**Background**

Workshops with several machine tools lose hours to carrying parts between them and waiting at the doors. An operator of such a shop wants a mobile manipulator: a laser-guided vehicle with a closed cabinet, two part racks and a six-axis collaborative arm. It drives to a machine, parks, and swaps parts between machine and racks. The operator runs the robots itself and pays for their repairs. The maker is a small robot builder with its own sheet-metal and machining shop.

**Goals**

- Handle 5 kg at the tool flange, gripper included.
- With the tool level, reach 250 mm beyond the vehicle's side at any height from 800 to 1,100 mm.
- Carry 20 parts on edge, each up to 12 mm thick, 300 N in all. People also load the racks by hand, at 500 to 700 mm over the floor.
- Run 6 hours at a mean draw of 300 W.
- Travel at 1 m/s or more, and brake fully loaded from top speed within 600 mm on a dry floor.
- One fitter changes the battery or a drive wheel on site without a hoist, lifting no more than 15 kg at a time.

**Constraints**

- At most 1,100 mm long and 800 mm wide; able to turn about in a 1,300 mm aisle.
- At most 250 kg without parts.
- Indoor concrete floors with hollows of 5 mm.
- 48 V supply, charged at a dock.
- Tool interface ISO 9409-1-50-4-M6, with 24 V at the tool. No cable outside the arm.
- People walk on every side. ISO 3691-4 applies to the vehicle, ISO 10218 and ISO/TS 15066 to the arm.
- 100 robots a year, at a build cost of about €25,000 each.
- No single tool may cost over €5,000, and four fitters do all the assembly.

# The design

**What the parts and the aisle ask for**

Two loads rule this robot: an arm stretched sideways with 5 kg, and a loaded vehicle braking. I take 210 kg for the robot, 30 kg for parts and 5 kg at the tool, so 245 kg brakes.

Hand loading puts the deck at 600 mm. Two racks of eleven slots, 14 mm wide at 30 mm pitch, hold 22 parts. Each rack is 356 mm long.

The arm could stand in the middle of the deck or at its rear. From the middle, a flange reach of 680 mm leaves only 192 mm beyond the rear end, and the free deck is split in two. With the arm 260 mm behind the centre, it reaches 452 mm past the rear, and both racks lie side by side in front of it.

The shoulder sits at 845 mm, with links of 315 and 285 mm and 80 mm from wrist to flange. The worst height is 1,100 mm. There the wrist is 255 mm above the shoulder, so it reaches √(600² − 255²) = 543 mm out. Adding 80 and taking off the vehicle's half width of 341 leaves 282 mm beyond the side.

The near end matters as much. The closest slot is √(112² + 206²) = 234 mm from the arm's axis. With the wrist level with the shoulder, the elbow must bend 134°, so I give it ±140°. The upper link stands to one side of the shoulder and elbow, so the lower forearm can swing past it.

**Wheels that grip, castors that don't give**

A steered wheel at one end would swing the other end wide. Two driven wheels at mid-length turn the vehicle about its own centre. The bumper's corner is the farthest point, at 584 mm, so it needs 1,168 mm of aisle.

Sprung castors would follow the floor, but the deck would lean whenever the arm reached out. I keep four castors rigid and spring the drive wheels, which move ±10 mm. The price is that the frame can rock on an uneven floor.

Each wheel hangs on a swing arm. Its spring gives about 320 N, and the levers of 385 and 260 mm turn that into 470 N at the wheel. The unit's own weight brings it to about 550 N. The pivot is 62 mm above the floor and 260 mm ahead of the axle, so a newton of braking takes only 62/260 = 0.24 N off the wheel.

At a friction of 0.4 the two wheels then brake with about 400 N. That is 1.6 m/s² for 245 kg, or 1.5 m/s² with both wheels in a 5 mm hollow. The motors give 24 N m at a 90 mm radius, or 267 N a wheel, so grip is the limit and not torque.

For sideways tipping I take castors swivelled inward, with their contact 230 mm from the centre line. 190 kg at the middle holds 429 N m. The wheel springs push up and take away 550 × (0.029 + 0.431) = 253 N m. The remaining 176 N m stands against some 40 N m from the stretched arm and its load.

**Six joints from three cartridges**

A bought arm would take too much of €25,000, and a failed joint would go back to its maker. I build the joints as cartridges: bought strain wave reducer with crossed roller bearing, frameless motor, brake, two encoders and drive board. Six equal ones would be simplest, but the largest reducer weighs 1.9 kg and the smallest 0.46 kg, which counts at the wrist. Three sizes are the compromise.

- **Base turn:** stretched, with the load centred 100 mm beyond the flange, the arm has about 4.6 kg m². Stopping from 90°/s in 0.2 s takes 36 N m, and the joint is rated at 130. Its bearing must also take about 80 N m of tilting, which the reducer's supplier has to confirm.
- **Shoulder:** the same load asks 5 × 9.81 × 0.78 = 38 N m and the arm's own weight about 40 more. The same size serves, with 130 N m rated and 233 peak. The motor's 2.4 N m through 120 to 1 gives 288 N m before losses.
- **Elbow:** about 31 N m against 60 rated. The motor gives 75 N m before losses.
- **Forearm roll, wrist pitch, flange roll:** a load centred 100 mm beyond the flange asks 5 × 9.81 × 0.18 = 9 N m at the wrist or, with the wrist bent, at the roll. The small size is rated at 25. The flange roll sees only the load's offset from its own axis.

The brakes hold 240, 100 and 40 N m at the outputs. Torque sensors would measure contact force better, but six of them don't fit the cost. Motor current and the two encoders in each joint limit the force.

The pedestal stands on six M8 bolts on a 146 mm circle. The shoulder's peak torque pulls the worst bolt with 2 × 233/(6 × 0.073) = 1.1 kN. A 20 mm aluminium plate under the deck passes this into a frame of 40 mm square steel tube, because the cabinet's 1.5 mm sheet shouldn't carry an arm.

**What a hundred a year allows**

- **Chassis, skirts, belt and cabinet:** laser-cut steel, bent and welded. This needs no tooling as long as every sheet can be unrolled flat.
- **Upper link and forearm:** hollow, to hide the harness. A mill can't reach such a closed cavity, so they are sand cast in A356 with 5 mm walls, one core each, and the joint seats are machined.
- **Joint housings and pedestal:** 6061, milled or turned, since the drives' seats need the accuracy.
- **Ten arm covers and the port tray:** moulds would break the €5,000 limit, so they are printed in PA12 and painted.
- **Racks:** milled acetal, which doesn't mark finished parts.
- **Bumper rail:** an aluminium extrusion, whose die should stay within the tool limit.

**Seeing all round**

One scanner can't see past the vehicle. Two, in opposite corners, each sweep 270° and together cover every side. They look out through a 50 mm high waist between skirt and belt. Only the front has a contact edge. Stop buttons sit on the deck and on one side.

**Current, cables and the fitter's hands**

Two 48 V, 20 Ah modules hold 1,920 Wh, enough for 6.4 h at 300 W. One 20 kg battery would break the lifting limit; each module weighs 10 kg. They come up through a hatch and out of the cabinet's side door one at a time. The door's clear opening is 252 mm high, for a module of 217 mm with its handle.

Motor power runs at 48 V. A separate 24 V rail stays alive through a stop, so encoders and gripper keep their supply. In the arm, loose cores run through the hollow joints and twist with them. For now a socket on the wrist feeds the tool, so no core crosses the flange roll.

Assembly starts with the coated chassis, then castors, wheel units, side skirts, electronics and bumper. Top plate, scanners, belt, battery, cabinet and deck follow. The cartridges are run in on the bench, and the arm is built from the pedestal outward. Its ball shells, hub covers and wrist cap close last.

For a wheel change the belt panel comes off, then the side skirt. The fitter jacks that side until the wheel hangs on its stop, and undoes six screws.

**Check against the brief**

- Payload 5 kg: met by torque; stiffness at the flange is to be tested.
- Reach beyond the side: met, 282 mm at the worst height.
- Racks: met, 22 slots of 14 mm, with the top at 618 mm. The 300 N load is to be tested. Upright parts are open: braking at 1.6 m/s² leans a 12 mm part taller than 12 × 9.81/1.6 = 74 mm in its 7 mm deep slot. For such parts the racks need deeper slots.
- Six hours: missed, except with new batteries that are run almost flat. At 80% capacity it is 5.1 h. With a tenth kept in reserve, that asks for 6 × 300/(0.8 × 0.9) = 2,500 Wh: two 27 Ah modules of about 13.5 kg each, for which the bay, the hatch and the door have to be worked out.
- Speed: met, 130 rpm gives 1.2 m/s forward.
- Braking: 0.5 m calculated, without the scanner's reaction time; to be tested. If that time uses up the 0.1 m left, top speed must come down: from 1 m/s it takes 1²/(2 × 1.5) = 0.33 m.
- Size: met, 994 × 682 mm, turning in 1,168 mm.
- Mass: met by estimate, 210 kg, or 217 with the larger battery; to be weighed.
- Floor hollows: met by wheel travel, 10 mm against 5, though the frame may rock. That stays open, since a hollow under one castor can tilt the arm's base by about 0.7°. Either one end's castors go on a pivoted beam, or the parked frame is held still; this has to be worked out before release.
- 48 V and dock charging: met on the vehicle, by 48 V modules and two charging plates at the rear.
- Tool interface and 24 V: met, four M6 on a 50 mm circle, and 1 A at the wrist's socket.
- No cable outside: met up to the wrist, missed beyond it. The tool's own lead hangs outside and has to follow the flange's ±180°. Its cores must run on through the flange roll to a socket in the flange's face, with the plug built into the tool. Room for it in the 12 mm flange has to be worked out, and the cores' twist tested.
- Service: met with the 10 kg modules, and with a small jack for the wheels; the larger modules' way out has yet to be shown.
- Safety standards: to be tested. Force limiting without torque sensors is the coarse point. Until contact forces are measured within ISO/TS 15066, the scanners watch a wide field, shaped for each machine, whenever the arm isn't stowed, and stop it before anyone comes within its reach. How wide depends on the arm's stopping time, which is still to be measured.
- Tooling limit: no injection moulds are needed; patterns, core boxes and the extrusion die are not costed.
- Build cost and assembly hours: not costed. The hours have to be set against four fitters and 100 robots a year. Own joints, no torque sensors, printed covers and untooled sheet serve the aim.

The thinnest margin is braking in reverse, where I estimate a holding moment of 293 N m against 253, still to be tested. So the safety controller must hold reversing to 0.3 m/s (not in the model yet), where the energy of a dead stop lifts the robot by only 0.3²/(2 × 9.81) = 0.005 m. Parking accuracy is also open: fine placing will need a camera or a locating mark at the machine.

**Three changes before release**

The changes to battery, tool lead and the frame's support on uneven floors aren't yet in the model that follows. All three hold up its release, since they alter parts that would otherwise be made twice.

design.py (build123d, millimetres) builds the pieces and their assembly, and ends with product, the parts list, where each made piece names the folder of its shop programs. Its other words: bodies: what moves as one, the first standing still; joins: how the copies of a body hold; joints: a tree, each at 0 in the pose drawn; stops: copies that meet at the end of a range; couples: gears, screws, belts and cables; rolls: how it runs on the floor; springs: their two ends; cables: drawn only; order: each copy with the way it comes from, and how far; show: about six seconds of the product at work; along: threaded on before the wire is fixed; carries: the load of its use; yearly: how many are made in a year; spec: the ratings, loads, sizes and flows of such a product; drives: what moves each axis; tools: tool points with their payload; tolerances: datums, sizes and fits that matter, by piece. Part 1 of 5:

FILE: design.py
"""Mobile manipulator: a laser-guided base, a cabinet with two racks, and a six-axis collaborative arm."""

import math
from functools import cache
from typing import NamedTuple

from build123d import *


# ---- Base: outside. The bumper end is -y; outlines are given for one quarter.
CLEARANCE, SKIRT_TOP, BELT_BOTTOM, BASE_TOP, DECK_TOP = 30, 134, 184, 280, 600
SKIRT_X, SKIRT_Y, SKIRT_CHAMFER, SKIRT_STEP, SKIRT_WING_Y = 340, 472, 47, 42, 328
SKIRT_T, PANEL_T, BEND_R = 2, 1.5, 2
EDGE_BREAK = 0.3  # on cut edges that a hand meets: drawn where it is brushed; not drawn where it is milled, or the piece is tumbled
WAIST_Y, WAIST_FRONT_X = 392, 190
WAIST_X, WAIST_SIDE_Y, WAIST_SEAM_Y, WAIST_TOP = 232, 310, 241, 204
SIDE_FLANGE, WAIST_SCREW_Z, SIDE_FLOOR_SCREW = 22, 176, (284, 210)  # side skirts, belt panels and caps unscrew from outside
BELT_X, BELT_Y, BELT_FRONT_X, BELT_SIDE_Y = 296, 434, 151, 281
CAP_X, CAP_Y, CAP_R = 336, 470, 58
BELT_GAP, BELT_FLANGE, TRAY_FLANGE, TRAY_STUD_X, TRAY_STUD_Y, TRAY_EAR_T = 0.5, 14, 46, 262, (-50, 45), 4  # under the top plate
FIN_T, FIN_OFFSET, FIN_TAB, FIN_RIB, FIN_TOP = 2, 10, (14, 7), 20, 266  # the fin's distance from its screw; its tab's width, and how far that goes below the screw
END_FINS, CAP_FIN_X, CAP_FIN_Y = (-88, 110), 166, 286  # those of the end panels lie between the buttons
CAP_WINDOW_X, CAP_WINDOW_Y, CAP_WINDOW_Z = 276, 412, (208, 245)
TOP_T, TOP_OVERHANG = 6, 5
BUTTON_Z, BUTTON_X, PANEL_HOLE = 227, (-131, -90, 64, 113), 22.3  # IEC 60947-5-1 hole for 22 mm controls
SIDE_STOP_Y = -200
RELEASE_X, RESCUE_X, SOCKET_HOLE = (-15, -55), -122, 24.3  # brake release for arm and wheels, and its supply, at the rear
RECESS_Y, RECESS_Z, RECESS_DEPTH, PORT_Y, PORT_Z = (-80, 100), (190, 240), 22, (-24, 76), 212
BUMPER_L, BUMPER_H, BUMPER_DEPTH, BUMPER_Z = 584, 24, 34, 42
SCANNER_X, SCANNER_Y, SCANNER_D, SCANNER_BOTTOM = 272, 398, 96, 148
BRACKET_T, BRACKET_DROP, SCANNER_SCREWS, STUD_L, FLANGE_NUT = 5, 8, (50, 50), 25, (8, 5, 11.8)  # the nut, DIN 6923 M5: across flats, height, flange
BRACKET_STUDS = ((0, 63), (0, -63), (-61, 35))  # from the scanner's axis, out along the corner's diagonal and across it

# ---- Base: chassis, drives and electrics
FLOOR_T, LEDGE_T, WEB_T, BAR_T, BAR_W = 6, 5, 6, 10, 40
WEB_X, WEB_Y, MOTOR_BAY_Y, WHEEL_BAY_Y, CROSS_TOP = 140, 330, 52, 165, 200
WEB_WINDOW_Y, WEB_WINDOW = (-235, 0, 220), (150, 40, 235)  # length, height, middle over the floor
FRAME_BOLT_X, FRAME_BOLT_Y = 162, (-250, -70, 300)
CASTOR_X, CASTOR_Y, CASTOR_H, CASTOR_D, CASTOR_TRAIL, CASTOR_HOLES = 260, 375, 100, 75, 30, (61.5, 51.5)
CHANNEL_L, CHANNEL_T = 620, 5
WHEEL_D, WHEEL_W, WHEEL_X, WHEEL_PCD, WHEEL_RATIO = 180, 50, 201, 50, 20
# The pivot lies low and far ahead, so that a newton of braking moves only 0.24 N off the wheel; a long, soft spring keeps 550 N on it, 8.7 N more for each mm.
ARM_X, ARM_T, PIVOT_Y, PIVOT_Z, STOP_Y, SWING = 150, 12, -260, 62, 80, 2.2
ARM_NOSE, ARM_TAIL, ARM_SLOT = 26, 22, (203, 292)  # the nose's radius; the tail's depth; x and y of the far corner of the floor's slot for the arm
PIVOT_D, BUSH_D, BUSH_L, BOSS_D, BOSS_L, PIVOT_PCD = 20, 23, 16.5, 36, 43, 36
GEARBOX_PILOT, GEARBOX_PCD, SERVO_SQUARE, SERVO_PILOT, SERVO_PCD, SERVO_SHAFT, SERVO_L = 80, 94, 60, 50, 70, 14, 136
SPRING_X, SPRING_Y, SPRING_Z, SPRING_WIRE, SPRING_D, SPRING_FITTED, SPRING_FREE, SPRING_COILS = 172, 125, 66, 4, 42, 131, 212, 12
PAD, PAD_T, GUIDE_L, STOP_D = 48, 6, 35, 20
BATTERY, BATTERY_Y, BATTERY_GAP, DIVIDER = (255, 118, 193), -191, 5, (4, 80)
MAT_T, WALL_PAD, WALL_PAD_Z = 3, (100, 60, 12), (160, 100)
HATCH, LID, LID_SCREWS, LID_BUFFER, LID_BUFFER_X = (258, 245), (282, 316, 6), (240, 284), 50, 100
HATCH_BAY = (170, 30)  # room for a hand behind the battery's plugs
TRAY, TRAY_Y, TRAY_POST, TRAY_OPENING = (232, 256, 5), 191, 8, (240, 272)
CHARGE_BLOCK, CHARGE_PLATE, CHARGE_X, CHARGE_Z = (190, 56, 12), (60, 40, 4), 42, 66
POWER_BOARD, POWER_BOARD_AT, POWER_BOARD_HOLES, POWER_BOARD_POST, BOARD_T = (160, 70), (0, 11), (150, 60), 8, 1.6
POWER_PLUGS = {"converter": (58, 22), "arm": (34, 22), "safety": (12, 22), "computer": (-14, 22), "drivers": (-38, 22), "left fan": (-60, 22),
               "right fan": (-60, -22), "first coil": (12, -22), "second coil": (34, -22), "rescue": (62, -17)}
BATTERY_SOCKET, BATTERY_SOCKET_Y, BATTERY_HANDLE = (146, 26, 6), 42, (100, 18, 12)  # the handle: length, height, and the well under it
BATTERY_PLUGS, BATTERY_PLUG, PLUG_NOSE, PLUG_SLEEVE = {"charge": -57, "load": -19, "data": 19, "link": 57}, (26, 18, 20), (20, 12, 5), (22, 8, 12)
WELD_NUT = {4: (9, 3.5, 6, 0.55), 8: (14, 6.5, 10.5, 0.9)}  # DIN 929: across flats, height, pilot and its height
CHARGE_GROMMET, EDGE_GROMMET, EDGE_LEAD_X, EDGE_LEAD_Z, EDGE_NOTCH = 12, 8, 272, 44, 12
SKIRT_GROMMET_LIP = {CHARGE_GROMMET: 2, EDGE_GROMMET: 1.5}

# ---- Cabinet
CABINET_X, CABINET_Y, CABINET_R, DECK_T = 291, 408, 56, 8
DECK_SCREW_X, DECK_SCREW_Y, DECK_END_SCREW_Y = 274, (-310, -180, 0, 180, 310), 394
DECK_STOP, ANTENNA_X, ANTENNA_Y, ANTENNA_D = (-188, -316), 175, 266, 30
RACK, RACK_X, RACK_Y = (104, 356, 18), 112, -96
RACK_SLOTS, RACK_PITCH, RACK_SLOT, RACK_SLOT_DEPTH, RACK_CHANNEL_X, RACK_CHANNEL, RACK_CHANNEL_DEPTH = 11, 30, 14, 7, -29, 22, 10
RACK_SCREWS, RACK_PIN, RACK_PINS, PIN_SLOT, PIN_DEPTH = (58, 300), (5, 12), (10, 75), 2, 7  # the dowels stand off the channel, between two slots
RIM_W, RIM_T, RIM_SIDE_L, RIM_END_L, FOOT_STRIP_W, FOOT_SCREW_X, FOOT_SCREW_Y = 30, 6, 680, 440, 60, 244, (-310, -220, 220, 310)
TUBE, TUBE_WALL, POST_X, POST_Y, BRACE_RISE, SUPPORT_T, SUPPORT_BOLT_Y, SHIM_T = 40, 2, 145, 90, 150, 20, 45, 1
DOOR, DOOR_Z, DOOR_GAP, DOOR_LAP, DOOR_MARGIN, DOOR_FRAME_T = (676, 276), 436, 1, (16, 12), 10, 5  # on -x
DOOR_PIN, DOOR_PIN_Z, PULL, PULL_Z = (5, 12), 90, (96, 34, 18), 70  # the door hangs on two pins, and has a flush pull
FAN, FAN_T, FAN_HOLES, FAN_X, FAN_Z = 120, 25, 105, 150, 480
CONTROLLER, CONTROLLER_X = (380, 70, 240), 252  # it stands on the foot strip opposite the door

# ---- Arm. Each ball holds two axes; the pitch axes lie along y, and the links are set off toward +y.
ARM_Y, FOOT_PLATE, FOOT_PLATE_HOLES = 260, (190, 200, 10), (166, 176)
SHOULDER_Z, UPPER_ARM, FOREARM, WRIST_TO_FLANGE = 845, 315, 285, 80
PEDESTAL_FOOT_D, PEDESTAL_FOOT_T, PEDESTAL_D, PEDESTAL_H, PEDESTAL_PCD, FLUTE_D = 180, 10, (155, 120), 115, 146, 20
PEDESTAL_PILOT, PEDESTAL_PILOT_H, CABLE_HOLE = 120, 8, 60
FOOT_PIN, FOOT_PIN_Y, FOOT_PIN_L = 8, 76, (24, 16)  # two dowels fix the foot plate on the deck; the longer also clocks the pedestal
TRIM_H, SHELL_T, COVER_GAP, SEAM_W = 15, 2.5, 0.5, 1
WELL_D, WELL_MOUTH, WELL_LIP = 6.2, 5.8, 1.2  # the shells' screw wells; the width of their mouth, and the wall that is left where it begins
TURN_FACE, SHOULDER_FACE, ELBOW_FACE, ROLL_FACE, WRIST_FACE, FLANGE_FACE = -81, 84, 76, 133, 46, 68  # output faces from their ball's centre
LINK_HUB_R, LINK_OUTER, LINK_INNER = (57, 51), ((-70, 120), (238, 188), (380, 116)), ((-5, 75), (225, 124), (320, 84))  # (z, y) of the faces
LINK_FLAT, LINK_FLANK, LINK_KNEE_R, LINK_EDGE_R, CAST_WALL = 20, 55, 90, 8, 5
LINK_SLOT = (8, 26, 100, -34)  # width, length, y, z from the elbow
FOREARM_ROWS = ((103, -47, 47, 47, 2), (128, -47, 51, 47, 2), (152, -43, 69, 46, 2.1), (176, -30, 96, 44, 2.4),
                (200, -5, 121, 42, 3), (222, 25, 132, 40, 3.5), (250, 50, 126, 39, 4), (285, 60, 122, 39, 4))  # z, y0, y1, half width, fullness
SLOPE_Z, SLOPE, SLOPE_CROWN, STEM_Y, STEM_FLANK = 162, 26, 4, 88, 60
FLANK_SEAM, FLANK_SEAM_AT = (16, 2, 0.6), (39, 171, 65)  # on each flank of the forearm's knee, ending below the sloping face: length, width, depth; y, z, slope
WRIST_HUB_R, WRIST_HUB_Y, WRIST_CAP_H = 41, (48, 128), 12
WRIST_HUB_BORE, WRIST_CAP_PCD, ROLL_POCKET = 69, 75.5, 77
FLANGE_D, FLANGE_PCD, FLANGE_RECESS, FLANGE_RECESS_DEPTH, FLANGE_PIN = 63, 50, 31.5, 6, 6  # ISO 9409-1-50-4-M6
TOOL_SOCKET_R, TOOL_SOCKET_Z, TOOL_BOSS, PRY_NOTCH = 44.5, 58, (15, 6), (8, 3)  # on the wrist's -x side, and in the forearm's cover
DRIVE_BOARD_HOLE, DRIVE_BOARD_PCD, DRIVE_BOARD_POST, PHASE_HOLE = 14, 48, 8, 1.5
OUTER_PLUG, INNER_PLUG, TOOL_PLUG, BRAKE_PAD, READER_X = (-2, 22.3), (0, -11.6), (-22.9, -1.4), (19, -15.5), (-18.3, -12.5)  # on the drive boards
POWER_PLUG_R, POWER_PLUG_ANGLES, POWER_SOCKET_H, POWER_PLUG_H = 31.5, (50, -60), 10, 18  # the large boards' XT30 for motor power, in and on
OUTPUT_ANGLES, POST_ANGLES, BRAKE_ANGLES, PILLAR_ANGLES = (15, 75, 105, 165, 195, 255, 285, 345), (90, 210, 330), (30, 150, 270), (45, 135, 225, 315)
TIE_X, TIE_Y, TIE_HOLE, LEAD_D = 3.6, (-9.6, 28), 3, 3  # the harness's reliefs
READER_H, READ_GAP, RING_T, RING_FIT, OUTPUT_RING_D, MOTOR_RING = 1.5, 0.8, 1.8, 0.02, 30, (41, 32, 3.5)  # the encoders
HUB_SEAT, HUB_WALL, HUB_LIP, HUB_FLANGE = 4, 1.6, (0.8, 1.2), (38, 1.4)  # the encoder hub; its lip's width and thickness, its flange's diameter and thickness
STEP, TUBE_PRESS, FLOAT, CLIP_PLAY, NOSE_FLAT = 0.5, 0.03, 0.3, 0.15, 1  # of seats in a cartridge, the cable tube, the brake disc, and the wave generator
PILOT_H, FIT, BOND, PRESS, DOWEL_PLAY = 3, 0.04, 0.05, 0.01, 0.1
PLATE_T, PLATE_IN, PLATE_OUT, PLATE_RIM, PLATE_GAP = 2, 3, 4, 5, 0.3  # the bearing plate's flange; from the reducer's face: its back, the reducer's recess, its rear spigot
O_RING, O_RING_SEAT, CARTRIDGE_PIN = 1.5, (2, 1.15), (3, 10)  # the O-ring's cord, and the width and depth of its rebate
OVERRUN, STOP_PAD, MAGNET = 3, (7, 2, 8), (5, 3)


class Ball(NamedTuple):
    """The shell round a double joint: a ball, a neck along z and a collar along y."""
    r: float
    neck_end: tuple  # radius, z
    neck_root: tuple
    blend: float
    collar: tuple  # radius, y
    front_screws: tuple  # z of each
    rear_screws: tuple  # (y, z) of each
    anchors: tuple  # (radius, y, z, axis) of the housing's rings that it is screwed to
    lip: float = 0
    seam: tuple = ()  # radius and z of the floor of a fine groove round the ball


class DriveBoard(NamedTuple):
    """One size of drive board."""
    name: str
    d: float
    flat: float  # where it is cut back for the outer plug
    phases: tuple  # x and pitch of the plated holes for the motor's leads
    ties: int

    @property
    def phase_spots(self):
        return [(self.phases[0], k * self.phases[1]) for k in (1, 0, -1)]


SMALL_BOARD, LARGE_BOARD = DriveBoard("Drive board", 55, 23.5, (24.5, 3.4), 1), DriveBoard("Large drive board", 75, 0, (31, 5), 2)


class Clip(NamedTuple):
    """A shaft circlip to DIN 471, and its groove."""
    d: int
    t: float
    groove: tuple  # diameter, width, and the collar between it and the shaft's end
    lug: float  # height of the lugs, across the ring
    back: float  # the ring's width opposite the gap
    hole: float  # for the pliers
    grams: float

    @property
    def room(self):
        """The radius that it needs to be spread."""
        return round(self.groove[0] / 2 + self.lug + 1.2, 1)

    @property
    def depth(self):
        """From the shaft's end to what it holds."""
        return self.groove[2] + self.t + CLIP_PLAY


CLIPS = {clip.d: clip for clip in (Clip(16, 1, (15.2, 1.1, 1.2), 3.7, 2.2, 1.7, 0.7), Clip(20, 1.2, (19, 1.3, 1.5), 4, 2.6, 2, 1.3),
                                   Clip(24, 1.2, (22.9, 1.3, 1.7), 4.4, 3, 2, 1.8), Clip(28, 1.5, (26.6, 1.6, 2.1), 4.7, 3.2, 2, 2.9))}


class Drive(NamedTuple):
    """One size of joint cartridge. Its output face is z = 0."""
    size: int
    ratio: int
    pitch_d: float
    length: float  # of the reducer
    body_d: float
    flange: tuple  # diameter, thickness, bolt circle, screws, thread, screw length
    output: tuple  # diameter, thickness, bolt circle, thread, screw length, pilot
    seat_t: float  # the motor housing's flange
    barrel_d: float
    motor: tuple  # outside, stack, length over the windings, air gap diameter, rotor bore, rim
    bearing: tuple
    shaft_bore: float
    tube: tuple
    brake: tuple  # diameter, length, bolt circle
    lead_r: float
    card: DriveBoard
    clip: Clip  # on the shaft's nose, in front of the wave generator
    tube_bearing: tuple
    own_screws: tuple  # the three M3 that hold the cartridge together: their angle to each side of the first, and their length

    @property
    def joint_face(self):
        """The motor housing's front."""
        return -self.length - PLATE_T

    @property
    def seat(self):
        return self.joint_face - self.seat_t

    @property
    def own_heads(self):
        return self.seat + 0.5 + self.own_screws[1]

    @property
    def stack_top(self):
        return -self.length - PLATE_IN - 1 - (self.motor[2] - self.motor[1]) / 2

    @property
    def floor(self):
        return -self.length - PLATE_IN - 2 - self.motor[2]

    @property
    def back(self):
        return self.floor - self.bearing[2]

    @property
    def brake_back(self):
        return self.back - self.brake[1]

    @property
    def board(self):
        return self.brake_back - DRIVE_BOARD_POST

    @property
    def track(self):
        """The face of both encoder rings."""
        return self.board + READER_H + READ_GAP

    @property
    def hub_back(self):
        return self.track + RING_T + 2 * FLOAT

    @property
    def tube_bearing_z(self):
        return self.hub_back + HUB_LIP[1]

    @property
    def shaft_end(self):
        return self.tube_bearing_z + self.tube_bearing[2] + FLOAT

    @property
    def tube_end(self):
        return self.track + READ_GAP

    @property
    def journal_d(self):
        return self.tube_bearing[0] - PRESS

    @property
    def plate_d(self):
        return self.motor[0] + 2

    @property
    def seat_d(self):
        return self.bearing[0] + PRESS

    @property
    def nose_d(self):
        return self.clip.d + PRESS

    @property
    def nose_flat(self):
        return self.clip.d / 2 - NOSE_FLAT

    @property
    def stub_d(self):
        return self.bearing[0] - 0.5

    @property
    def flat(self):
        return self.stub_d / 2 - 0.6

    @property
    def wave(self):
        """Front and back of the wave generator."""
        return PLATE_OUT + self.bearing[2] + 3 - self.length, PLATE_OUT + 0.5 - self.length

    @property
    def grip(self):
        """The thickness that the output screws pass through."""
        return {6: 12, 5: 9, 3: 7}[self.output[3]]


class Stop(NamedTuple):
    """The end stops of a pitch axis: a lug on the link meets the padded ends of a sector on the reducer's flange."""
    drive: Drive
    swing: float  # the axis's range, each way
    height: float
    lug: tuple  # half angle, height, outer radius
    screw_l: int  # of the flange screws that also hold the sector
    lug_fixing: tuple = (0, 0, 0)  # screws, degrees between them, their length

    @property
    def lug_screws(self):
        count, pitch, _ = self.lug_fixing
        return on_circle(self.radii[0] + self.lug[2], [90 + (k - (count - 1) / 2) * pitch for k in range(count)])

    @property
    def half(self):
        return 180 - self.swing - OVERRUN - self.lug[0] - round(math.degrees(2 * STOP_PAD[1] / self.drive.flange[2]), 1)

    @property
    def radii(self):
        return self.drive.body_d / 2 + 0.5, self.drive.flange[2] - self.drive.body_d / 2 - 0.5

    @property
    def screws(self):
        return [p for p in flange_spots(self.drive) if abs(math.degrees(math.atan2(p[1], p[0])) % 360 - 270) < self.half]


LARGE = Drive(32, 120, 81, 46, 95, (114, 12, 104, 12, 4, 30), (88, 11, 76, 6, 20, 40), 5, 93, (85, 23, 34, 63, 51, 2.2), (30, 42, 7), 22.5, (21, 18), (78, 16, 68), 35, LARGE_BOARD,
              CLIPS[28], (20, 27, 4), (120, 12))
MEDIUM = Drive(25, 100, 63, 40, 78, (96, 10, 87, 16, 4, 25), (70, 10, 58, 5, 16, 32), 4, 77, (70, 10, 20, 51, 40, 2), (25, 37, 7), 19.5, (18, 15), (64, 14, 56), 29, LARGE_BOARD,
               CLIPS[24], (17, 23, 4), (112.5, 12))
SMALL = Drive(17, 100, 43, 28, 57, (72, 7, 65, 8, 3, 20), (50, 7, 42, 3, 12, 24), 4, 56, (50, 14, 22, 35, 26, 1.6), (17, 26, 5), 12, (11, 8), (54, 12, 43), 21, SMALL_BOARD,
              CLIPS[16], (10, 15, 4), (135, 8))
SHOULDER_STOP, ELBOW_STOP, WRIST_STOP = Stop(LARGE, 105, 25, (18.5, 18, 55.5), 55, (4, 9, 25)), Stop(MEDIUM, 140, 25, (17, 13, 47.5), 55, (3, 11, 20)), Stop(SMALL, 110, 15, (18, 13, 32.5), 35)

SHOULDER_RING_Y = (16, SHOULDER_FACE + LARGE.seat)
ELBOW_RING_Y, ELBOW_RING_Z, ELBOW_STEP_Z, ELBOW_WELL_Z = (14, ELBOW_FACE + MEDIUM.seat), (89, ROLL_FACE + SMALL.seat), 70, 46
WRIST_RING_Z, WRIST_TAB, SMALL_RING_R = (24, FLANGE_FACE + SMALL.seat), (18, 33), 36.5
SHOULDER_BALL = Ball(78, (59, -104), (62, -40), 15, (59, SHOULDER_FACE - 1), (32, -3, -39, -66, -95), ((53, -95), (25, 67)), ((57, 23, 0, "y"), (44, 0, -75, "z")))
ELBOW_BALL = Ball(68, (47, 102), (61, 20), 60, (51, ELBOW_FACE - 1), (92, 50, 2, -38), ((42, 92), (15, -59)), ((48, 22, 0, "y"), (SMALL_RING_R, 0, 94, "z")), seam=(62.6, 25))
WRIST_BALL = Ball(61, (42, 70), (43, 30), 15, (WRIST_HUB_R, WRIST_FACE + 1), (57, 23, -17), ((35.5, 57), (12, -53)), ((SMALL_RING_R, 0, 29, "z"),), 32.5)

# ---- Worked out
FLOOR_TOP, LEDGE_Z, TOP_Z, AXLE_Z = CLEARANCE + FLOOR_T, SKIRT_TOP - LEDGE_T, BASE_TOP - TOP_T, WHEEL_D / 2
SKIRT_SIDE_X, SKIRT_SIDE_Y = SKIRT_X - SKIRT_STEP, SKIRT_WING_Y - SKIRT_STEP
SKIRT_SEAM_Y = SKIRT_SIDE_Y - 25
DECK_Z, TRAY_Z, BATTERY_TOP = DECK_TOP - DECK_T, FLOOR_TOP + TRAY_POST, FLOOR_TOP + MAT_T + BATTERY[2]
HEAD_BAR_Z = DECK_Z - SUPPORT_T - SHIM_T - BAR_T
PEDESTAL_Z = DECK_TOP + FOOT_PLATE[2]
ELBOW_Z = SHOULDER_Z + UPPER_ARM
WRIST_Z = ELBOW_Z + FOREARM
BOSS_X = WEB_X + WEB_T + 2
FLANGE_T = WRIST_TO_FLANGE - FLANGE_FACE
SKIRT_QUARTER = [(SKIRT_SIDE_X, SKIRT_SIDE_Y), (SKIRT_X, SKIRT_WING_Y), (SKIRT_X, SKIRT_Y - SKIRT_CHAMFER), (SKIRT_X - SKIRT_CHAMFER, SKIRT_Y)]
WAIST_QUARTER = [(WAIST_X, WAIST_SIDE_Y), (WAIST_FRONT_X, WAIST_Y)]
BELT_QUARTER = [(BELT_X, BELT_SIDE_Y), (CAP_X, BELT_SIDE_Y + CAP_X - BELT_X), (CAP_X, CAP_Y), (BELT_FRONT_X + CAP_Y - BELT_Y, CAP_Y), (BELT_FRONT_X, BELT_Y)]
BELT_TOP, BRACKET_Z = TOP_Z - BELT_GAP, TOP_Z - BRACKET_DROP
BUMPER_SCREWS = (-240, -80, 80, 240)
CHARGE_SCREWS, CHARGE_PLATE_SCREWS = (170, 36), 40
TRAY_HOLES = (216, 240)
SIDE_SCREW_Y = (WAIST_SEAM_Y + SKIRT_SEAM_Y) / 2
SIDE_FINS = (-SIDE_SCREW_Y - FIN_OFFSET, SIDE_SCREW_Y - FIN_OFFSET)  # they share the side skirt's screws
CAP_SLANT = FIN_T / 2 + PANEL_T * math.sqrt(2)
# Each fin: the wall that its tab lies on, where it meets its panel, and its top
FINS = {"End fin": (WAIST_Y, BELT_Y - PANEL_T, FIN_TOP), "Side fin": (WAIST_X + SKIRT_T, BELT_X - PANEL_T, FIN_TOP),
        "Cap end fin": (WAIST_Y, BELT_Y + CAP_FIN_X - BELT_FRONT_X - CAP_SLANT, 0), "Cap side fin": (WAIST_X, BELT_X + CAP_FIN_Y - BELT_SIDE_Y - CAP_SLANT, 0)}

# Bought electrical units: length, width, height, x, y. Those on the tray lie along x, those on the top plate, behind the door, along y
UNITS = {"Wheel driver": ((90, 34, 115), ((58, 102), (-58, 102))),
         "Contactor": ((44, 44, 60), ((58, 150), (-58, 150))),
         "Precharge unit": ((60, 26, 40), ((58, 191),)),
         "Safety controller": ((90, 38, 110), ((-58, 230),)),
         "Converter": ((90, 38, 100), ((58, 230),)),
         "Navigation computer": ((180, 48, 125), ((0, 283),))}
DOOR_UNITS = {"Fuse block": ((70, 34, 50), ((-205, -5),)),
              "Charge guard": ((90, 38, 40), ((-205, 105),)),
              "Branch fuse block": ((70, 34, 50), ((-205, 225),))}
EAR, EAR_T = 12, 3

PITCH = {2.5: 0.45, 3: 0.5, 4: 0.7, 5: 0.8, 6: 1, 8: 1.25, 10: 1.5}
CLEAR = {2.5: 2.7, 3: 3.4, 4: 4.5, 5: 5.5, 6: 6.6, 8: 9, 10: 11}
CAP_HEAD = {3: 5.5, 4: 7, 5: 8.5, 6: 10, 8: 13, 10: 16}
ON_FLOOR = (Align.CENTER, Align.CENTER, Align.MIN)
HANGING = (Align.CENTER, Align.CENTER, Align.MAX)


# ======== Sketches and features that many pieces use

def outline(points, plane=Plane.XY):
    """A closed sketch through (x, y) or (x, y, r): r rounds that corner, and a negative r chamfers it."""
    spots, corners = [Vector(p[0], p[1]) for p in points], []
    for k, here in enumerate(spots):
        r = points[k][2] if len(points[k]) > 2 else 0
        back, on = (spots[k - 1] - here).normalized(), (spots[(k + 1) % len(spots)] - here).normalized()
        half = math.radians(back.get_angle(on)) / 2
        cut = r / math.tan(half) if r > 0 else -r
        crown = here + (back + on).normalized() * (r / math.sin(half) - r) if r > 0 else None
        corners.append((here + back * cut, crown, here + on * cut))
    edges = []
    for (start, crown, end), following in zip(corners, corners[1:] + corners[:1]):
        if crown is not None:
            edges.append(Edge.make_three_point_arc(start, crown, end))
        elif (end - start).length > 1e-6:
            edges.append(Edge.make_line(start, end))
        if (following[0] - end).length > 1e-6:
            edges.append(Edge.make_line(end, following[0]))
    face = Face(Wire(edges))
    return plane * (face if face.normal_at().Z > 0 else -face)


def beside(points, by):
    """The open line through the points, moved to its left."""
    ways = [(Vector(*b[:2]) - Vector(*a[:2])).normalized() for a, b in zip(points, points[1:])]
    lefts = [Vector(-w.Y, w.X) for w in ways]
    moved = [Vector(*p[:2]) + (a + b) * (by / (1 + a.dot(b))) for p, a, b in zip(points, lefts[:1] + lefts, lefts + lefts[-1:])]
    return [(p.X, p.Y) for p in moved]


def bent(points, t, r, plane=Plane.XY):
    """The section of a bent sheet: one face runs through the points, the metal lies to their left; r is the inside radius, or one for each bend."""
    radii = r if isinstance(r, tuple) else (r,) * (len(points) - 2)
    left = [(b[0] - a[0]) * (c[1] - b[1]) > (b[1] - a[1]) * (c[0] - b[0]) for a, b, c in zip(points, points[1:], points[2:])]
    other = beside(points, t)
    near = [points[0], *((*p, q + t * side) for p, q, side in zip(points[1:], radii, left)), points[-1]]
    far = [other[0], *((*p, q + t * (not side)) for p, q, side in zip(other[1:], radii, left)), other[-1]]
    return outline(near + far[::-1], plane)


def half_round(quarter):
    return [*quarter, *((-p[0], *p[1:]) for p in quarter[::-1])]


def all_round(quarter, inset=0, radii=None):
    """A whole outline from the corners of one quarter, set in by so much."""
    inner = beside([(quarter[0][0], 0), *quarter, (0, quarter[-1][1])], inset)[1:-1]
    half = half_round([(*p, r) for p, r in zip(inner, radii or [0] * len(inner))])
    return half + [(x, -y, r) for x, y, r in half[::-1]]


def on_circle(d, angles):
    return [(d / 2 * math.cos(math.radians(a)), d / 2 * math.sin(math.radians(a))) for a in angles]


def grid(dx, dy, x=0, y=0):
    return [(x + i * dx / 2, y + j * dy / 2) for i in (-1, 1) for j in (-1, 1)]


def mirrored(points):
    return [(x * i, y * j) for x, y in points for i in (-1, 1) for j in (-1, 1)]


def facing(at, way, across=None):
    """A place whose z points that way."""
    return Plane(at, across or ((0, 1, 0) if way[0] else (1, 0, 0)), way).location


def lathe(profile):
    return outline(profile, Plane.XZ)


def holes(points, d, depth=None, at=Location()):
    """Holes into the face at that place: right through, or so deep."""
    with Locations(*(at * Pos(*p) for p in points)):
        Cylinder(d / 2, depth, align=HANGING, mode=Mode.SUBTRACT) if depth else Hole(d / 2)


def tapped(points, d, depth, at=Location()):
    """Blind threads, drilled three pitches deeper."""
    holes(points, d, depth, at)
    holes(points, round(d - PITCH[d], 1), depth + 3 * PITCH[d], at)


@cache
def pin_slot(d):
    """A slot along y that takes a dowel, and holds it across only."""
    with BuildSketch() as slot:
        SlotCenterToCenter(PIN_SLOT, d, 90)
    return slot.sketch


def countersunk(points, d, depth, at=Location()):
    """Holes for ISO 10642 screws."""
    with Locations(*(at * Pos(*p) for p in points)):
        CounterSinkHole(CLEAR[d] / 2, 1.12 * d, depth, 90)


def brush(sheet, t):
    """Breaks the cut edges of a panel or plate on both faces, but for its round holes, which screws and fittings cover."""
    across = lambda edge: edge.geom_type == GeomType.LINE and abs(edge.length - t) < 0.001
    cuts = [face for face in sheet.faces() if any(across(edge) for edge in face.edges())]
    chamfer([edge for face in cuts for edge in face.edges() if not across(edge) and not edge.is_closed], EDGE_BREAK)


def flange_spots(s):
    return on_circle(s.flange[2], [(k + 0.5) * 360 / s.flange[3] for k in range(s.flange[3])])


def own_spots(s):
    return on_circle(s.flange[2], (0, s.own_screws[0], -s.own_screws[0]))


def pin_spot(s):
    return [(-s.flange[2] / 2, 0)]


def output_spots(s):
    return on_circle(s.output[2], OUTPUT_ANGLES)


def dowel_spot(s):
    return [(-s.output[2] / 2, 0)]


def seat_for(s, at, depth):
    """The bore that takes a cartridge whose output face lies at that place."""
    seat = at * Pos(0, 0, s.seat)
    holes([(0, 0)], s.barrel_d + FIT, depth, seat)
    lead_in(s.barrel_d + FIT, seat)


def lead_in(d, at, size=0.5):
    with Locations(at):
        Cone(d / 2, d / 2 + size, size, align=HANGING, mode=Mode.SUBTRACT)


def bolted_to(s, at):
    """The pilot bore, screw holes and dowel hole by which a link sits on an output face."""
    into = at * Rot(180, 0, 0)
    holes([(0, 0)], s.output[5] + FIT, s.grip, into)
    lead_in(s.output[5] + FIT, into)
    holes(output_spots(s), CLEAR[s.output[3]], s.grip, into)
    holes(dowel_spot(s), s.output[3] + DOWEL_PLAY, s.grip, into)


# Where each cartridge's output face lies, seen from its ball's centre
TURN_AT = facing((0, 0, TURN_FACE), (0, 0, 1), (-1, 0, 0))
SHOULDER_AT = facing((0, SHOULDER_FACE, 0), (0, 1, 0), (-1, 0, 0))
ELBOW_AT = facing((0, ELBOW_FACE, 0), (0, 1, 0))
ROLL_AT = facing((0, 0, ROLL_FACE), (0, 0, 1))
WRIST_AT = facing((0, WRIST_FACE, 0), (0, -1, 0))
FLANGE_AT = facing((0, 0, FLANGE_FACE), (0, 0, 1))
TOOL_SOCKET_AT = facing((-TOOL_SOCKET_R, 0, TOOL_SOCKET_Z), (-1, 0, 0))


# ======== Chassis weldment

SKIRT_INSIDE = all_round(SKIRT_QUARTER, SKIRT_T, (BEND_R + SKIRT_T, BEND_R, BEND_R, BEND_R))


def tray_spots():
    return grid(*TRAY_HOLES, 0, TRAY_Y)


@cache
def make_floor_plate(rear):
    """One end of the floor. The wheel units come up between the two, where the sides stay open for the wheels to be drawn off."""
    inner, edge = WEB_X + WEB_T, SKIRT_SIDE_X - SKIRT_T
    slot = [(inner, WHEEL_BAY_Y, 3)] if rear else [(inner, ARM_SLOT[1], 3), (*ARM_SLOT, 10), (ARM_SLOT[0], WHEEL_BAY_Y, 10)]
    side = [(inner, MOTOR_BAY_Y - 6, 3), *slot, (edge - 2.5, WHEEL_BAY_Y, 10), (edge - 2.5, SKIRT_SEAM_Y), (edge, SKIRT_SEAM_Y)]
    with BuildPart() as plate:
        extrude(outline(half_round(side + SKIRT_INSIDE[:4])), FLOOR_T)
        holes(half_round([(CASTOR_X, CASTOR_Y)]), CASTOR_D + 2 * CASTOR_TRAIL + 9)
        holes(half_round([SIDE_FLOOR_SCREW]), 4)
        if rear:
            holes(tray_spots() + [(0, CASTOR_Y)], 5)
    return plate.part


@cache
def make_ledge_plate():
    """One at each end; the side skirts carry the ledge on between them."""
    with BuildPart() as plate:
        extrude(outline(SKIRT_INSIDE), LEDGE_T)
        extrude(outline(all_round(WAIST_QUARTER, 3.5, (5, 5))), LEDGE_T, mode=Mode.SUBTRACT)
        split(bisect_by=Plane.XZ.offset(-SKIRT_SEAM_Y), keep=Keep.BOTTOM)
    return plate.part


def pivot_spots():
    return on_circle(PIVOT_PCD, (90, 210, 330))


@cache
def make_side_web(brushed=True):
    top, notch, travel = TOP_Z - BAR_T, SERVO_SQUARE / 2 + 12, (STOP_Y - PIVOT_Y) * math.sin(math.radians(SWING))
    with BuildPart() as web:
        with BuildSketch(Plane.YZ):
            add(outline([(-WEB_Y, FLOOR_TOP), (-notch, FLOOR_TOP), (-notch, 140, 8), (notch, 140, 8), (notch, FLOOR_TOP), (WEB_Y, FLOOR_TOP), (WEB_Y, top), (-WEB_Y, top)]))
            with Locations(*((y, WEB_WINDOW[2]) for y in WEB_WINDOW_Y)):
                RectangleRounded(*WEB_WINDOW[:2], 15, mode=Mode.SUBTRACT)
            with Locations((STOP_Y, AXLE_Z)):
                RectangleRounded(STOP_D + 6, round(STOP_D + 2 * travel, 1), 4, mode=Mode.SUBTRACT)
            with Locations((PIVOT_Y, PIVOT_Z)):
                Circle(PIVOT_D / 2, mode=Mode.SUBTRACT)
                with Locations(*pivot_spots()):
                    Circle(3, mode=Mode.SUBTRACT)
        extrude(amount=WEB_T)
        if brushed:
            brush(web, WEB_T)
    return web.part


@cache
def make_cross_web():
    with BuildPart() as web:
        with BuildSketch(Plane.XZ):
            with Locations((0, (FLOOR_TOP + CROSS_TOP) / 2)):
                Rectangle(2 * WEB_X, CROSS_TOP - FLOOR_TOP)
            with Locations((0, 160)):
                RectangleRounded(160, 40, 15, mode=Mode.SUBTRACT)
        extrude(amount=WEB_T / 2, both=True)
    return web.part


@cache
def make_battery_divider():
    """Stands between the battery's modules."""
    with BuildPart() as divider:
        Box(2 * WEB_X, *DIVIDER, align=ON_FLOOR)
    return divider.part


@cache
def make_top_bar():
    with BuildPart() as bar:
        Box(BAR_W + 4, 2 * WEB_Y, BAR_T, align=ON_FLOOR)
        holes([(0, y) for y in FRAME_BOLT_Y], 10)
    return bar.part


@cache
def make_castor_channel():
    half, high = CASTOR_Y - WEB_Y, LEDGE_Z - CASTOR_H
    with BuildPart() as channel:
        extrude(bent([(-half, high), (-half, 0), (half, 0), (half, high)], CHANNEL_T, CHANNEL_T, Plane.YZ), CHANNEL_L / 2, both=True)
        holes([p for x in (-CASTOR_X, CASTOR_X) for p in grid(*CASTOR_HOLES, x)], WELD_NUT[8][2])
    return channel.part


def end_wall(quarter, seam, height):
    """A wall round the +y end of an outline, from the seam on one side to that on the other."""
    return extrude(bent(half_round([(quarter[0][0], seam), *quarter]), SKIRT_T, BEND_R), height, mode=Mode.PRIVATE)


@cache
def make_front_skirt(brushed=True):
    with BuildPart() as skirt:
        add(end_wall(SKIRT_QUARTER, SKIRT_SEAM_Y, SKIRT_TOP - CLEARANCE))
        holes([(x, 0) for x in BUMPER_SCREWS], WELD_NUT[4][2], SKIRT_T, facing((0, SKIRT_Y, BUMPER_Z - CLEARANCE), (0, 1, 0)))
        holes([(EDGE_LEAD_X, 0)], EDGE_GROMMET, SKIRT_T, facing((0, SKIRT_Y, EDGE_LEAD_Z - CLEARANCE), (0, 1, 0)))  # the contact edge's lead
        if brushed:
            brush(skirt, SKIRT_T)
    return skirt.part


@cache
def make_rear_skirt(brushed=True):
    face = facing((0, SKIRT_Y, CHARGE_Z - CLEARANCE), (0, 1, 0))
    with BuildPart() as skirt:
        add(end_wall(SKIRT_QUARTER, SKIRT_SEAM_Y, SKIRT_TOP - CLEARANCE))
        holes(grid(*CHARGE_SCREWS), WELD_NUT[4][2], SKIRT_T, face)
        holes([(-CHARGE_X, 0), (CHARGE_X, 0)], CHARGE_GROMMET, SKIRT_T, face)
        if brushed:
            brush(skirt, SKIRT_T)
    return skirt.part


@cache
def make_side_skirt(brushed=True):
    """Skirt, ledge and waist of one side in one sheet, which comes off for a change of wheel. Its foot hooks under the floor"""
    waist, low = WAIST_X + SKIRT_T, CLEARANCE - SKIRT_T
    section = [(SKIRT_SIDE_X - SIDE_FLANGE, low), (SKIRT_SIDE_X, low), (SKIRT_SIDE_X, SKIRT_TOP), (waist, SKIRT_TOP), (waist, WAIST_TOP - 1)]
    with BuildPart() as skirt:
        extrude(bent(section, SKIRT_T, BEND_R, Plane.XZ), SKIRT_SEAM_Y - 0.5, both=True)
        holes([(-SIDE_SCREW_Y, 0), (SIDE_SCREW_Y, 0)], CLEAR[4] + 1, SKIRT_T, facing((waist, 0, WAIST_SCREW_Z), (1, 0, 0)))
        holes([(SIDE_FLOOR_SCREW[0], end * SIDE_FLOOR_SCREW[1]) for end in (-1, 1)], CLEAR[4] + 1, SKIRT_T, Pos(0, 0, CLEARANCE))
        if brushed:
            brush(skirt, SKIRT_T)
    return skirt.part


def fin_places(name, turn, spots):
    """Where the fins of one side stand: y points out of the waist, and the origin lies under the screw."""
    return [Rot(0, 0, turn) * Pos(x + FIN_OFFSET, FINS[name][0]) for x in spots]


def screw_face(fin, out):
    return fin * facing((0, out, WAIST_SCREW_Z), (0, 1, 0))


def waist_screws():
    """The holes for the weld nuts in the waist's end on +y, on its outer face."""
    fins = [*fin_places("End fin", 0, (*END_FINS, -CAP_FIN_X, CAP_FIN_X)), *fin_places("Cap side fin", -90, (SIDE_FINS[0], -CAP_FIN_Y)), *fin_places("Cap side fin", 90, (SIDE_FINS[1], CAP_FIN_Y))]
    return [screw_face(fin, 0) for fin in fins]


@cache
def make_waist_end():
    with BuildPart() as waist:
        add(end_wall(WAIST_QUARTER, WAIST_SEAM_Y, WAIST_TOP - SKIRT_TOP))
        for at in waist_screws():
            holes([(0, 0)], WELD_NUT[4][2], SKIRT_T, Pos(0, 0, -SKIRT_TOP) * at)
    return waist.part


@cache
def make_belt_floor():
    """Closes the belt from below. The scanners slide out at its open corners, and the panels' fins and sockets at its notches."""
    gap = 2 * PANEL_T
    with BuildPart() as floor:
        with BuildSketch():
            add(outline(all_round(BELT_QUARTER, gap, (3, 3, CAP_R - gap, 3, 3))))
            add(outline(all_round(WAIST_QUARTER, 6, (5, 5))), mode=Mode.SUBTRACT)
            with Locations((SCANNER_X + 50, SCANNER_Y + 50), (-SCANNER_X - 50, -SCANNER_Y - 50)):
                SlotCenterToCenter(100 * math.sqrt(2), SCANNER_D + 6, 45, mode=Mode.SUBTRACT)
            with Locations(*(Rot(0, 0, turn) * Pos(x, wall) for turns, wall, fins in (((0, 180), BELT_Y, END_FINS), ((-90, 90), BELT_X, SIDE_FINS)) for turn in turns for x in fins)):
                RectangleRounded(FIN_T + 3, 2 * (FIN_RIB + gap + 1), 1, mode=Mode.SUBTRACT)
            with Locations(*((BELT_X, y) for y in PORT_Y)):
                RectangleRounded(2 * (RECESS_DEPTH + 28), 34, 3, mode=Mode.SUBTRACT)
            with Locations((BELT_X, sum(RECESS_Y) / 2)):
                RectangleRounded(2 * (RECESS_DEPTH + 6), RECESS_Y[1] - RECESS_Y[0] + 12, 3, mode=Mode.SUBTRACT)
        extrude(amount=PANEL_T)
    return floor.part


# ======== Wheel units and castors

def gearbox_spots():
    return on_circle(GEARBOX_PCD, range(30, 390, 60))


@cache
def make_swing_arm(brushed=True):
    """Its origin is on the wheel's axle, and x is its thickness."""
    tail, hub, end, pivot = SPRING_Z - PAD_T - AXLE_Z, GEARBOX_PCD / 2 + 11, SPRING_Y + PAD / 2, PIVOT_Z - AXLE_Z
    nose = [(PIVOT_Y - ARM_NOSE, pivot + k * ARM_NOSE, ARM_NOSE - 2) for k in (-1, 1)]
    with BuildPart() as arm:
        with BuildSketch(Plane.YZ):
            add(outline([(end, tail), (end, tail - ARM_TAIL, 5), (30, -hub, 200), (-30, -hub, 200), *nose, (-30, hub, 60), (30, hub, 30), (end - PAD - 6, 14, 10), (end - PAD - 6, tail, 5)]))
            Circle((GEARBOX_PILOT + 0.2) / 2, mode=Mode.SUBTRACT)
            with Locations(*gearbox_spots()):
                Circle(3, mode=Mode.SUBTRACT)
            with Locations((PIVOT_Y, pivot)):
                Circle((BOSS_D + 0.3) / 2, mode=Mode.SUBTRACT)
            with Locations((STOP_Y, 0)):
                Circle(4, mode=Mode.SUBTRACT)
        extrude(amount=ARM_T / 2, both=True)
        if brushed:
            brush(arm, ARM_T)
    return arm.part


@cache
def make_pivot_boss():
    r, bore = BOSS_D / 2, BUSH_D / 2
    with BuildPart() as boss:
        revolve(lathe([(bore, 0, -0.5), (r, 0, -0.5), (r, BOSS_L, -0.5), (bore, BOSS_L, -0.5)]), Axis.Z)
    return boss.part


@cache
def make_pivot_pin():
    """Its flange bears on z = 0, inside the web."""
    r, groove = (PIVOT_D - 0.03) / 2, BOSS_X + BOSS_L + 1.7 - WEB_X
    with BuildPart() as pin:
        revolve(lathe([(0, -6), (24, -6, -0.5), (24, 0, -0.3), (r, 0), (r, groove), (9.5, groove), (9.5, groove + 1.3), (r, groove + 1.3), (r, groove + 4.5, -1), (0, groove + 4.5)]), Axis.Z)
        holes(pivot_spots(), CLEAR[6])
    return pin.part


@cache
def make_spring_pad():
    with BuildPart() as pad:
        Box(PAD, PAD, PAD_T, align=ON_FLOOR)
        holes([(SPRING_X - WEB_X - WEB_T - PAD / 2, 0)], 10.2)
    return pad.part


@cache
def make_spring_guide():
    r = SPRING_D / 2 - SPRING_WIRE - 1
    with BuildPart() as guide:
        revolve(lathe([(0, 1 - PAD_T), (4.95, 1 - PAD_T, -0.5), (4.95, 0), (r, 0, -0.3), (r, GUIDE_L, -3), (0, GUIDE_L)]), Axis.Z)
    return guide.part


@cache
def make_spring():
    with BuildPart() as spring:
        Cylinder(SPRING_D / 2, SPRING_FITTED, align=ON_FLOOR)
        Hole(SPRING_D / 2 - SPRING_WIRE)
    return spring.part


@cache
def make_tube_part(d, bore, length):
    """A plain ring or sleeve that is bought."""
    with BuildPart() as ring:
        Cylinder(d / 2, length, align=ON_FLOOR)
        Hole(bore / 2)
    return ring.part


@cache
def make_circlip(clip):
    inner, gap, wide = clip.groove[0] / 2, 0.18 * clip.d, 2 * clip.hole  # it sits on the groove's floor
    across = (gap + wide) / 2  # from the middle to a plier hole
    with BuildPart() as ring:
        with BuildSketch() as flat:
            with Locations((0, 0.2 * clip.back)):
                Circle(inner + 0.8 * clip.back)  # off centre: the ring thins towards its lugs
            with Locations((-across, -0.6 * inner), (across, -0.6 * inner)):
                Rectangle(wide, inner + clip.lug, align=(Align.CENTER, Align.MAX))
            Circle(inner + clip.lug, mode=Mode.INTERSECT)
            Circle(inner, mode=Mode.SUBTRACT)
            Rectangle(gap, inner + 2 * clip.lug, align=(Align.CENTER, Align.MAX), mode=Mode.SUBTRACT)
            fillet(flat.vertices(), 0.15 * clip.back)
            down = math.sqrt((inner + clip.lug - clip.hole) ** 2 - across ** 2)
            with Locations((-across, -down), (across, -down)):
                Circle(clip.hole / 2, mode=Mode.SUBTRACT)
        extrude(amount=clip.t)
    return ring.part


@cache
def make_skirt_grommet(d):
    """For a hole of that size in sheet whose face is z = 0."""
    r, lip = d / 2, SKIRT_GROMMET_LIP[d]
    side = [(r - lip, lip, 0.4), (r + lip, lip, 0.8), (r + lip, 0), (r, 0)]
    with BuildPart() as grommet:
        revolve(lathe(side + [(p[0], -SKIRT_T - p[1], *p[2:]) for p in side[::-1]]), Axis.Z)
    return grommet.part


@cache
def make_flanged_bush():
    with BuildPart() as bush:
        revolve(lathe([(PIVOT_D / 2 + 0.02, -1.5), (15, -1.5), (15, 0), (BUSH_D / 2 + 0.03, 0), (BUSH_D / 2 + 0.03, BUSH_L - 1.5, -0.3), (PIVOT_D / 2 + 0.02, BUSH_L - 1.5)]), Axis.Z)
    return bush.part


def servo_spots():
    return on_circle(SERVO_PCD, PILLAR_ANGLES)


def wheel_spots():
    return on_circle(WHEEL_PCD, range(0, 360, 60))


WHEEL_FACE = WHEEL_X + WHEEL_W / 2 - 14 - ARM_X  # the gearbox's output face, from its motor face


@cache
def make_gearbox_housing():
    with BuildPart() as housing:
        revolve(lathe([(SERVO_PILOT / 2, 0), (GEARBOX_PILOT / 2, 0, -0.5), (GEARBOX_PILOT / 2, ARM_T), (54, ARM_T), (54, ARM_T + 8, -0.5), (41, ARM_T + 8), (41, WHEEL_FACE - 4, -1),
                       (32.1, WHEEL_FACE - 4), (32.1, 31.8), (11.1, 31.8), (11.1, 4), (SERVO_PILOT / 2, 4)]), Axis.Z)
        holes(gearbox_spots(), CLEAR[6])
        holes(servo_spots(), 5, 10, Rot(180, 0, 0))
    return housing.part


@cache
def make_gearbox_output():
    with BuildPart() as output:
        revolve(lathe([(0, 32), (32, 32), (32, WHEEL_FACE, -0.5), (16, WHEEL_FACE), (16, WHEEL_FACE + 5, -0.5), (0, WHEEL_FACE + 5)]), Axis.Z)
        holes(wheel_spots(), 6, 12, Pos(0, 0, WHEEL_FACE))
    return output.part


@cache
def make_gearbox_input():
    with BuildPart() as sun:
        revolve(lathe([(SERVO_SHAFT / 2, 5), (11, 5), (11, 31.5), (0, 31.5), (0, 30.5), (SERVO_SHAFT / 2, 30.5)]), Axis.Z)
        with Locations((0, 0, 30.5)):  # keyway to DIN 6885
            Box(SERVO_SHAFT / 2 + 2.3, 5.03, 26, align=(Align.MIN, Align.CENTER, Align.MAX), mode=Mode.SUBTRACT)
    return sun.part

@cache
def make_servo_case():
    with BuildPart() as case:
        with BuildSketch():
            RectangleRounded(SERVO_SQUARE, SERVO_SQUARE, 4)
        extrude(amount=-SERVO_L)
        holes(on_circle(SERVO_PCD + 8, PILLAR_ANGLES), 19, SERVO_L, Pos(0, 0, -8))
        Cylinder(SERVO_PILOT / 2 - 0.02, 3, align=ON_FLOOR)
        holes(servo_spots(), CLEAR[5])
        holes([(0, 0)], SERVO_SHAFT + 0.2, 103, Pos(0, 0, 3))
        holes([(0, 0)], 33, 51, Pos(0, 0, -19.5))
        with Locations((0, SERVO_SQUARE / 2, -100)):  # sockets for power and encoder
            Box(36, 12, 30, align=(Align.CENTER, Align.MIN, Align.CENTER))
    return case.part


@cache
def make_servo_shaft():
    with BuildPart() as shaft:
        with Locations((0, 0, 30)):
            Cylinder(SERVO_SHAFT / 2 - 0.01, 129, align=HANGING)
        with Locations((0, 0, -45)):  # magnets
            Cylinder(16, 50)
        with Locations((0, 0, 28)):  # key to DIN 6885
            Box(SERVO_SHAFT / 2 + 2, 5, 20, align=(Align.MIN, Align.CENTER, Align.MAX))
    return shaft.part


@cache
def make_wheel_hub():
    """Its web bears on z = 0."""
    with BuildPart() as hub:
        revolve(lathe([(16.02, 0, -0.5), (66, 0, 4), (66, 14 - WHEEL_W), (75, 14 - WHEEL_W), (75, 14), (66, 14), (66, 8, 3), (16.02, 8)]), Axis.Z)
        holes(wheel_spots(), CLEAR[6])
    return hub.part


@cache
def make_wheel_tyre():
    with BuildPart() as tyre:
        revolve(lathe([(75, 14 - WHEEL_W), (WHEEL_D / 2, 14 - WHEEL_W, 5), (WHEEL_D / 2, 14, 5), (75, 14)]), Axis.Z)
    return tyre.part


@cache
def make_castor_plate():
    with BuildPart() as plate:
        with BuildSketch():
            RectangleRounded(77, 67, 6)
        extrude(amount=-2.5)
        holes(grid(*CASTOR_HOLES), 8.2)
        revolve(lathe([(0, -2.5), (18, -2.5), (23, -6.9), (5, -6.9), (5, -14.2), (7.4, -14.2), (5, -16.6), (0, -16.6)]), Axis.Z)  # upper race and king pin
    return plate.part


@cache
def make_castor_fork():
    axle = CASTOR_D / 2 - CASTOR_H
    with BuildPart() as fork:
        extrude(bent([(18.5, axle - 11), (18.5, -11.5), (-18.5, -11.5), (-18.5, axle - 11)], 2.5, 3.5, Plane.YZ), 60, both=True)
        extrude(outline([(25, -11.5), (-25, -11.5), (-CASTOR_TRAIL - 13, axle - 10, 9), (-CASTOR_TRAIL + 6, axle - 10, 9), (25, -20)], Plane.XZ), 30, both=True, mode=Mode.INTERSECT)
        with Locations((0, 0, -11.5)):
            Cone(25, 23, 4.5, align=ON_FLOOR)
        holes([(0, 0)], 10.2, 15)
        with Locations(facing((-CASTOR_TRAIL, 0, axle), (0, 1, 0))):
            Cylinder(4, 46)
    return fork.part


@cache
def make_castor_wheel():
    r = CASTOR_D / 2
    side = [(4.1, 15.8), (9, 15.8), (9, 5), (25, 5), (25, 12.5), (r, 12.5, 4)]
    with BuildPart() as wheel:
        revolve(lathe(side + [(p[0], -p[1], *p[2:]) for p in side[::-1]]), Axis.Z)
    return wheel.part


# ======== Battery and electrics

@cache
def make_battery():
    """One of two modules; its rounded foot finds its way between the pads."""
    (length, high, well), top = BATTERY_HANDLE, BATTERY[2]
    with BuildPart() as battery:
        Box(*BATTERY, align=ON_FLOOR)
        fillet(battery.edges().filter_by(Axis.Z) + battery.edges().group_by(Axis.Z)[0], 8)
        with Locations((0, BATTERY_SOCKET_Y, top)):  # keyed sockets for charge, load, data and the other module; they face up
            Box(*BATTERY_SOCKET, align=ON_FLOOR)
        with Locations(*((x, BATTERY_SOCKET_Y, top + BATTERY_SOCKET[2]) for x in BATTERY_PLUGS.values())):
            Box(*PLUG_NOSE, align=HANGING, mode=Mode.SUBTRACT)
        with Locations((0, 0, top)):
            Box(length - 12, 50, well, align=HANGING, mode=Mode.SUBTRACT)
        extrude(bent([(6 - length / 2, top), (6 - length / 2, top + high), (length / 2 - 6, top + high), (length / 2 - 6, top)], 6, 8, Plane.XZ), 10, both=True)
    return battery.part


@cache
def make_battery_plug():
    """It stands on z = 0, and its leads leave toward +y."""
    with BuildPart() as plug:
        Box(*BATTERY_PLUG, align=ON_FLOOR)
        fillet(plug.edges().filter_by(Axis.Z), 2)
        Box(*PLUG_NOSE, align=HANGING)
        with Locations((0, BATTERY_PLUG[1] / 2, BATTERY_PLUG[2] - 1)):
            Box(*PLUG_SLEEVE, align=(Align.CENTER, Align.MIN, Align.MAX))
    return plug.part


def battery_plug(name, k=1):
    """The place of a plug on the front or the rear module; the link's plugs face each other."""
    return Pos(BATTERY_PLUGS[name], battery_spots()[k][1] + BATTERY_SOCKET_Y, BATTERY_TOP + BATTERY_SOCKET[2]) * Rot(0, 0, 180 * k * (name == "link"))


def battery_spots():
    return [(0, BATTERY_Y + k * (BATTERY[1] + BATTERY_GAP) / 2) for k in (-1, 1)]


@cache
def make_battery_mat():
    with BuildPart() as mat:
        with BuildSketch():
            RectangleRounded(BATTERY[0], BATTERY[1] - 10, 8)
        extrude(amount=MAT_T)
    return mat.part


@cache
def make_wall_pad():
    """One on each wall of the battery's bay."""
    with BuildPart() as pad:
        with BuildSketch():
            RectangleRounded(*WALL_PAD[:2], 8)
        extrude(amount=WALL_PAD[2])
    return pad.part


def lid_buffer_spots():
    return [(-LID_BUFFER_X, 0), (LID_BUFFER_X, 0)]


@cache
def make_battery_lid():
    """Closes the hatch that the battery's modules are lifted through, and presses both down with two buffers."""
    with BuildPart() as lid:
        with BuildSketch():
            RectangleRounded(*LID[:2], 10)
        extrude(amount=LID[2])
        holes(grid(*LID_SCREWS), CLEAR[6])
        holes(lid_buffer_spots(), CLEAR[10])
    return lid.part


@cache
def make_lid_buffer_plate():
    with BuildPart() as plate:
        revolve(lathe([(5, 0), (LID_BUFFER / 2, 0), (LID_BUFFER / 2, 2.5), (7.8, 2.5), (7.8, 12), (0, 12), (0, 11), (5, 11)]), Axis.Z)
    return plate.part


@cache
def make_lid_buffer_rubber():
    with BuildPart() as rubber:
        revolve(lathe([(0, 12), (7.8, 12), (7.8, 2.5), (LID_BUFFER / 2, 2.5), (LID_BUFFER / 2, LID_BUFFER, 2), (0, LID_BUFFER)]), Axis.Z)
    return rubber.part


def ear_spots(length, x=0, y=0):
    return [(x + side * (length + EAR) / 2, y) for side in (-1, 1)]


def ears_along_y(length, x, y=0):
    return [(x, y + along) for along, _ in ear_spots(length)]


def power_board_spots(x=0, y=0):
    return grid(*POWER_BOARD_HOLES, x, y) + [(x, y + k * POWER_BOARD_HOLES[1] / 2) for k in (-1, 1)]


@cache
def make_electronics_tray():
    with BuildPart() as tray:
        with BuildSketch():
            with Locations((0, TRAY_Y)):
                RectangleRounded(*TRAY[:2], 5)
        extrude(amount=TRAY[2])
        holes(tray_spots(), CLEAR[5])
        holes([p for (length, _, _), places in UNITS.values() for x, y in places for p in ear_spots(length, x, y)], 4)
    return tray.part


@cache
def make_unit(length, width, height):
    """A bought electrical unit: a case with two ears, and its sockets on top."""
    with BuildPart() as unit:
        Box(length, width, height - 6, align=ON_FLOOR)
        fillet(unit.edges().filter_by(Axis.Z), 3)
        Box(length + 2 * EAR, width - 10, EAR_T, align=ON_FLOOR)
        holes(ear_spots(length), CLEAR[4])
        Box(length - 8, min(width - 12, 40), height, align=ON_FLOOR)
    return unit.part


@cache
def make_power_board():
    with BuildPart() as board:
        Box(*POWER_BOARD, BOARD_T, align=ON_FLOOR)
        holes(power_board_spots(), 3.2)
    return board.part


@cache
def make_charging_block():
    (length, width, t), (plate_l, plate_w, plate_t) = CHARGE_BLOCK, CHARGE_PLATE
    with BuildPart() as block:
        with BuildSketch():
            RectangleRounded(length, width, 6)
        extrude(amount=t)
        holes(grid(*CHARGE_SCREWS), CLEAR[4])
        holes(grid(*CHARGE_SCREWS), 8, 4, Pos(0, 0, t))
        holes([(-CHARGE_X, 0), (CHARGE_X, 0)], CHARGE_GROMMET + 6)
        holes([(x + side * CHARGE_PLATE_SCREWS / 2, 0) for x in (-CHARGE_X, CHARGE_X) for side in (-1, 1)], 4)
    return block.part


@cache
def make_charging_plate():
    with BuildPart() as plate:
        with BuildSketch():
            RectangleRounded(*CHARGE_PLATE[:2], 4)
        extrude(amount=CHARGE_PLATE[2])
        countersunk([(-CHARGE_PLATE_SCREWS / 2, 0), (CHARGE_PLATE_SCREWS / 2, 0)], 4, 4, Pos(0, 0, CHARGE_PLATE[2]))
    return plate.part


@cache
def make_antistatic_strap():
    with BuildPart() as strap:
        extrude(bent([(-10, 0), (14, 0), (50, 3 - CLEARANCE)][::-1], 2, 4, Plane.YZ), 10, both=True)
        holes([(0, 0)], CLEAR[5])
    return strap.part


# ======== Bumper, belt, scanners and controls

def rail_section():
    """A track for the contact edge's foot; x points out from the skirt."""
    h = BUMPER_H / 2
    side = [(0, h, 0.5), (10, h, 0.5), (10, 5.5, 0.5), (8, 5.5, 0.5), (8, h - 2, 0.5), (2, h - 2, 0.5)]
    return side + [(x, -y, r) for x, y, r in side[::-1]]
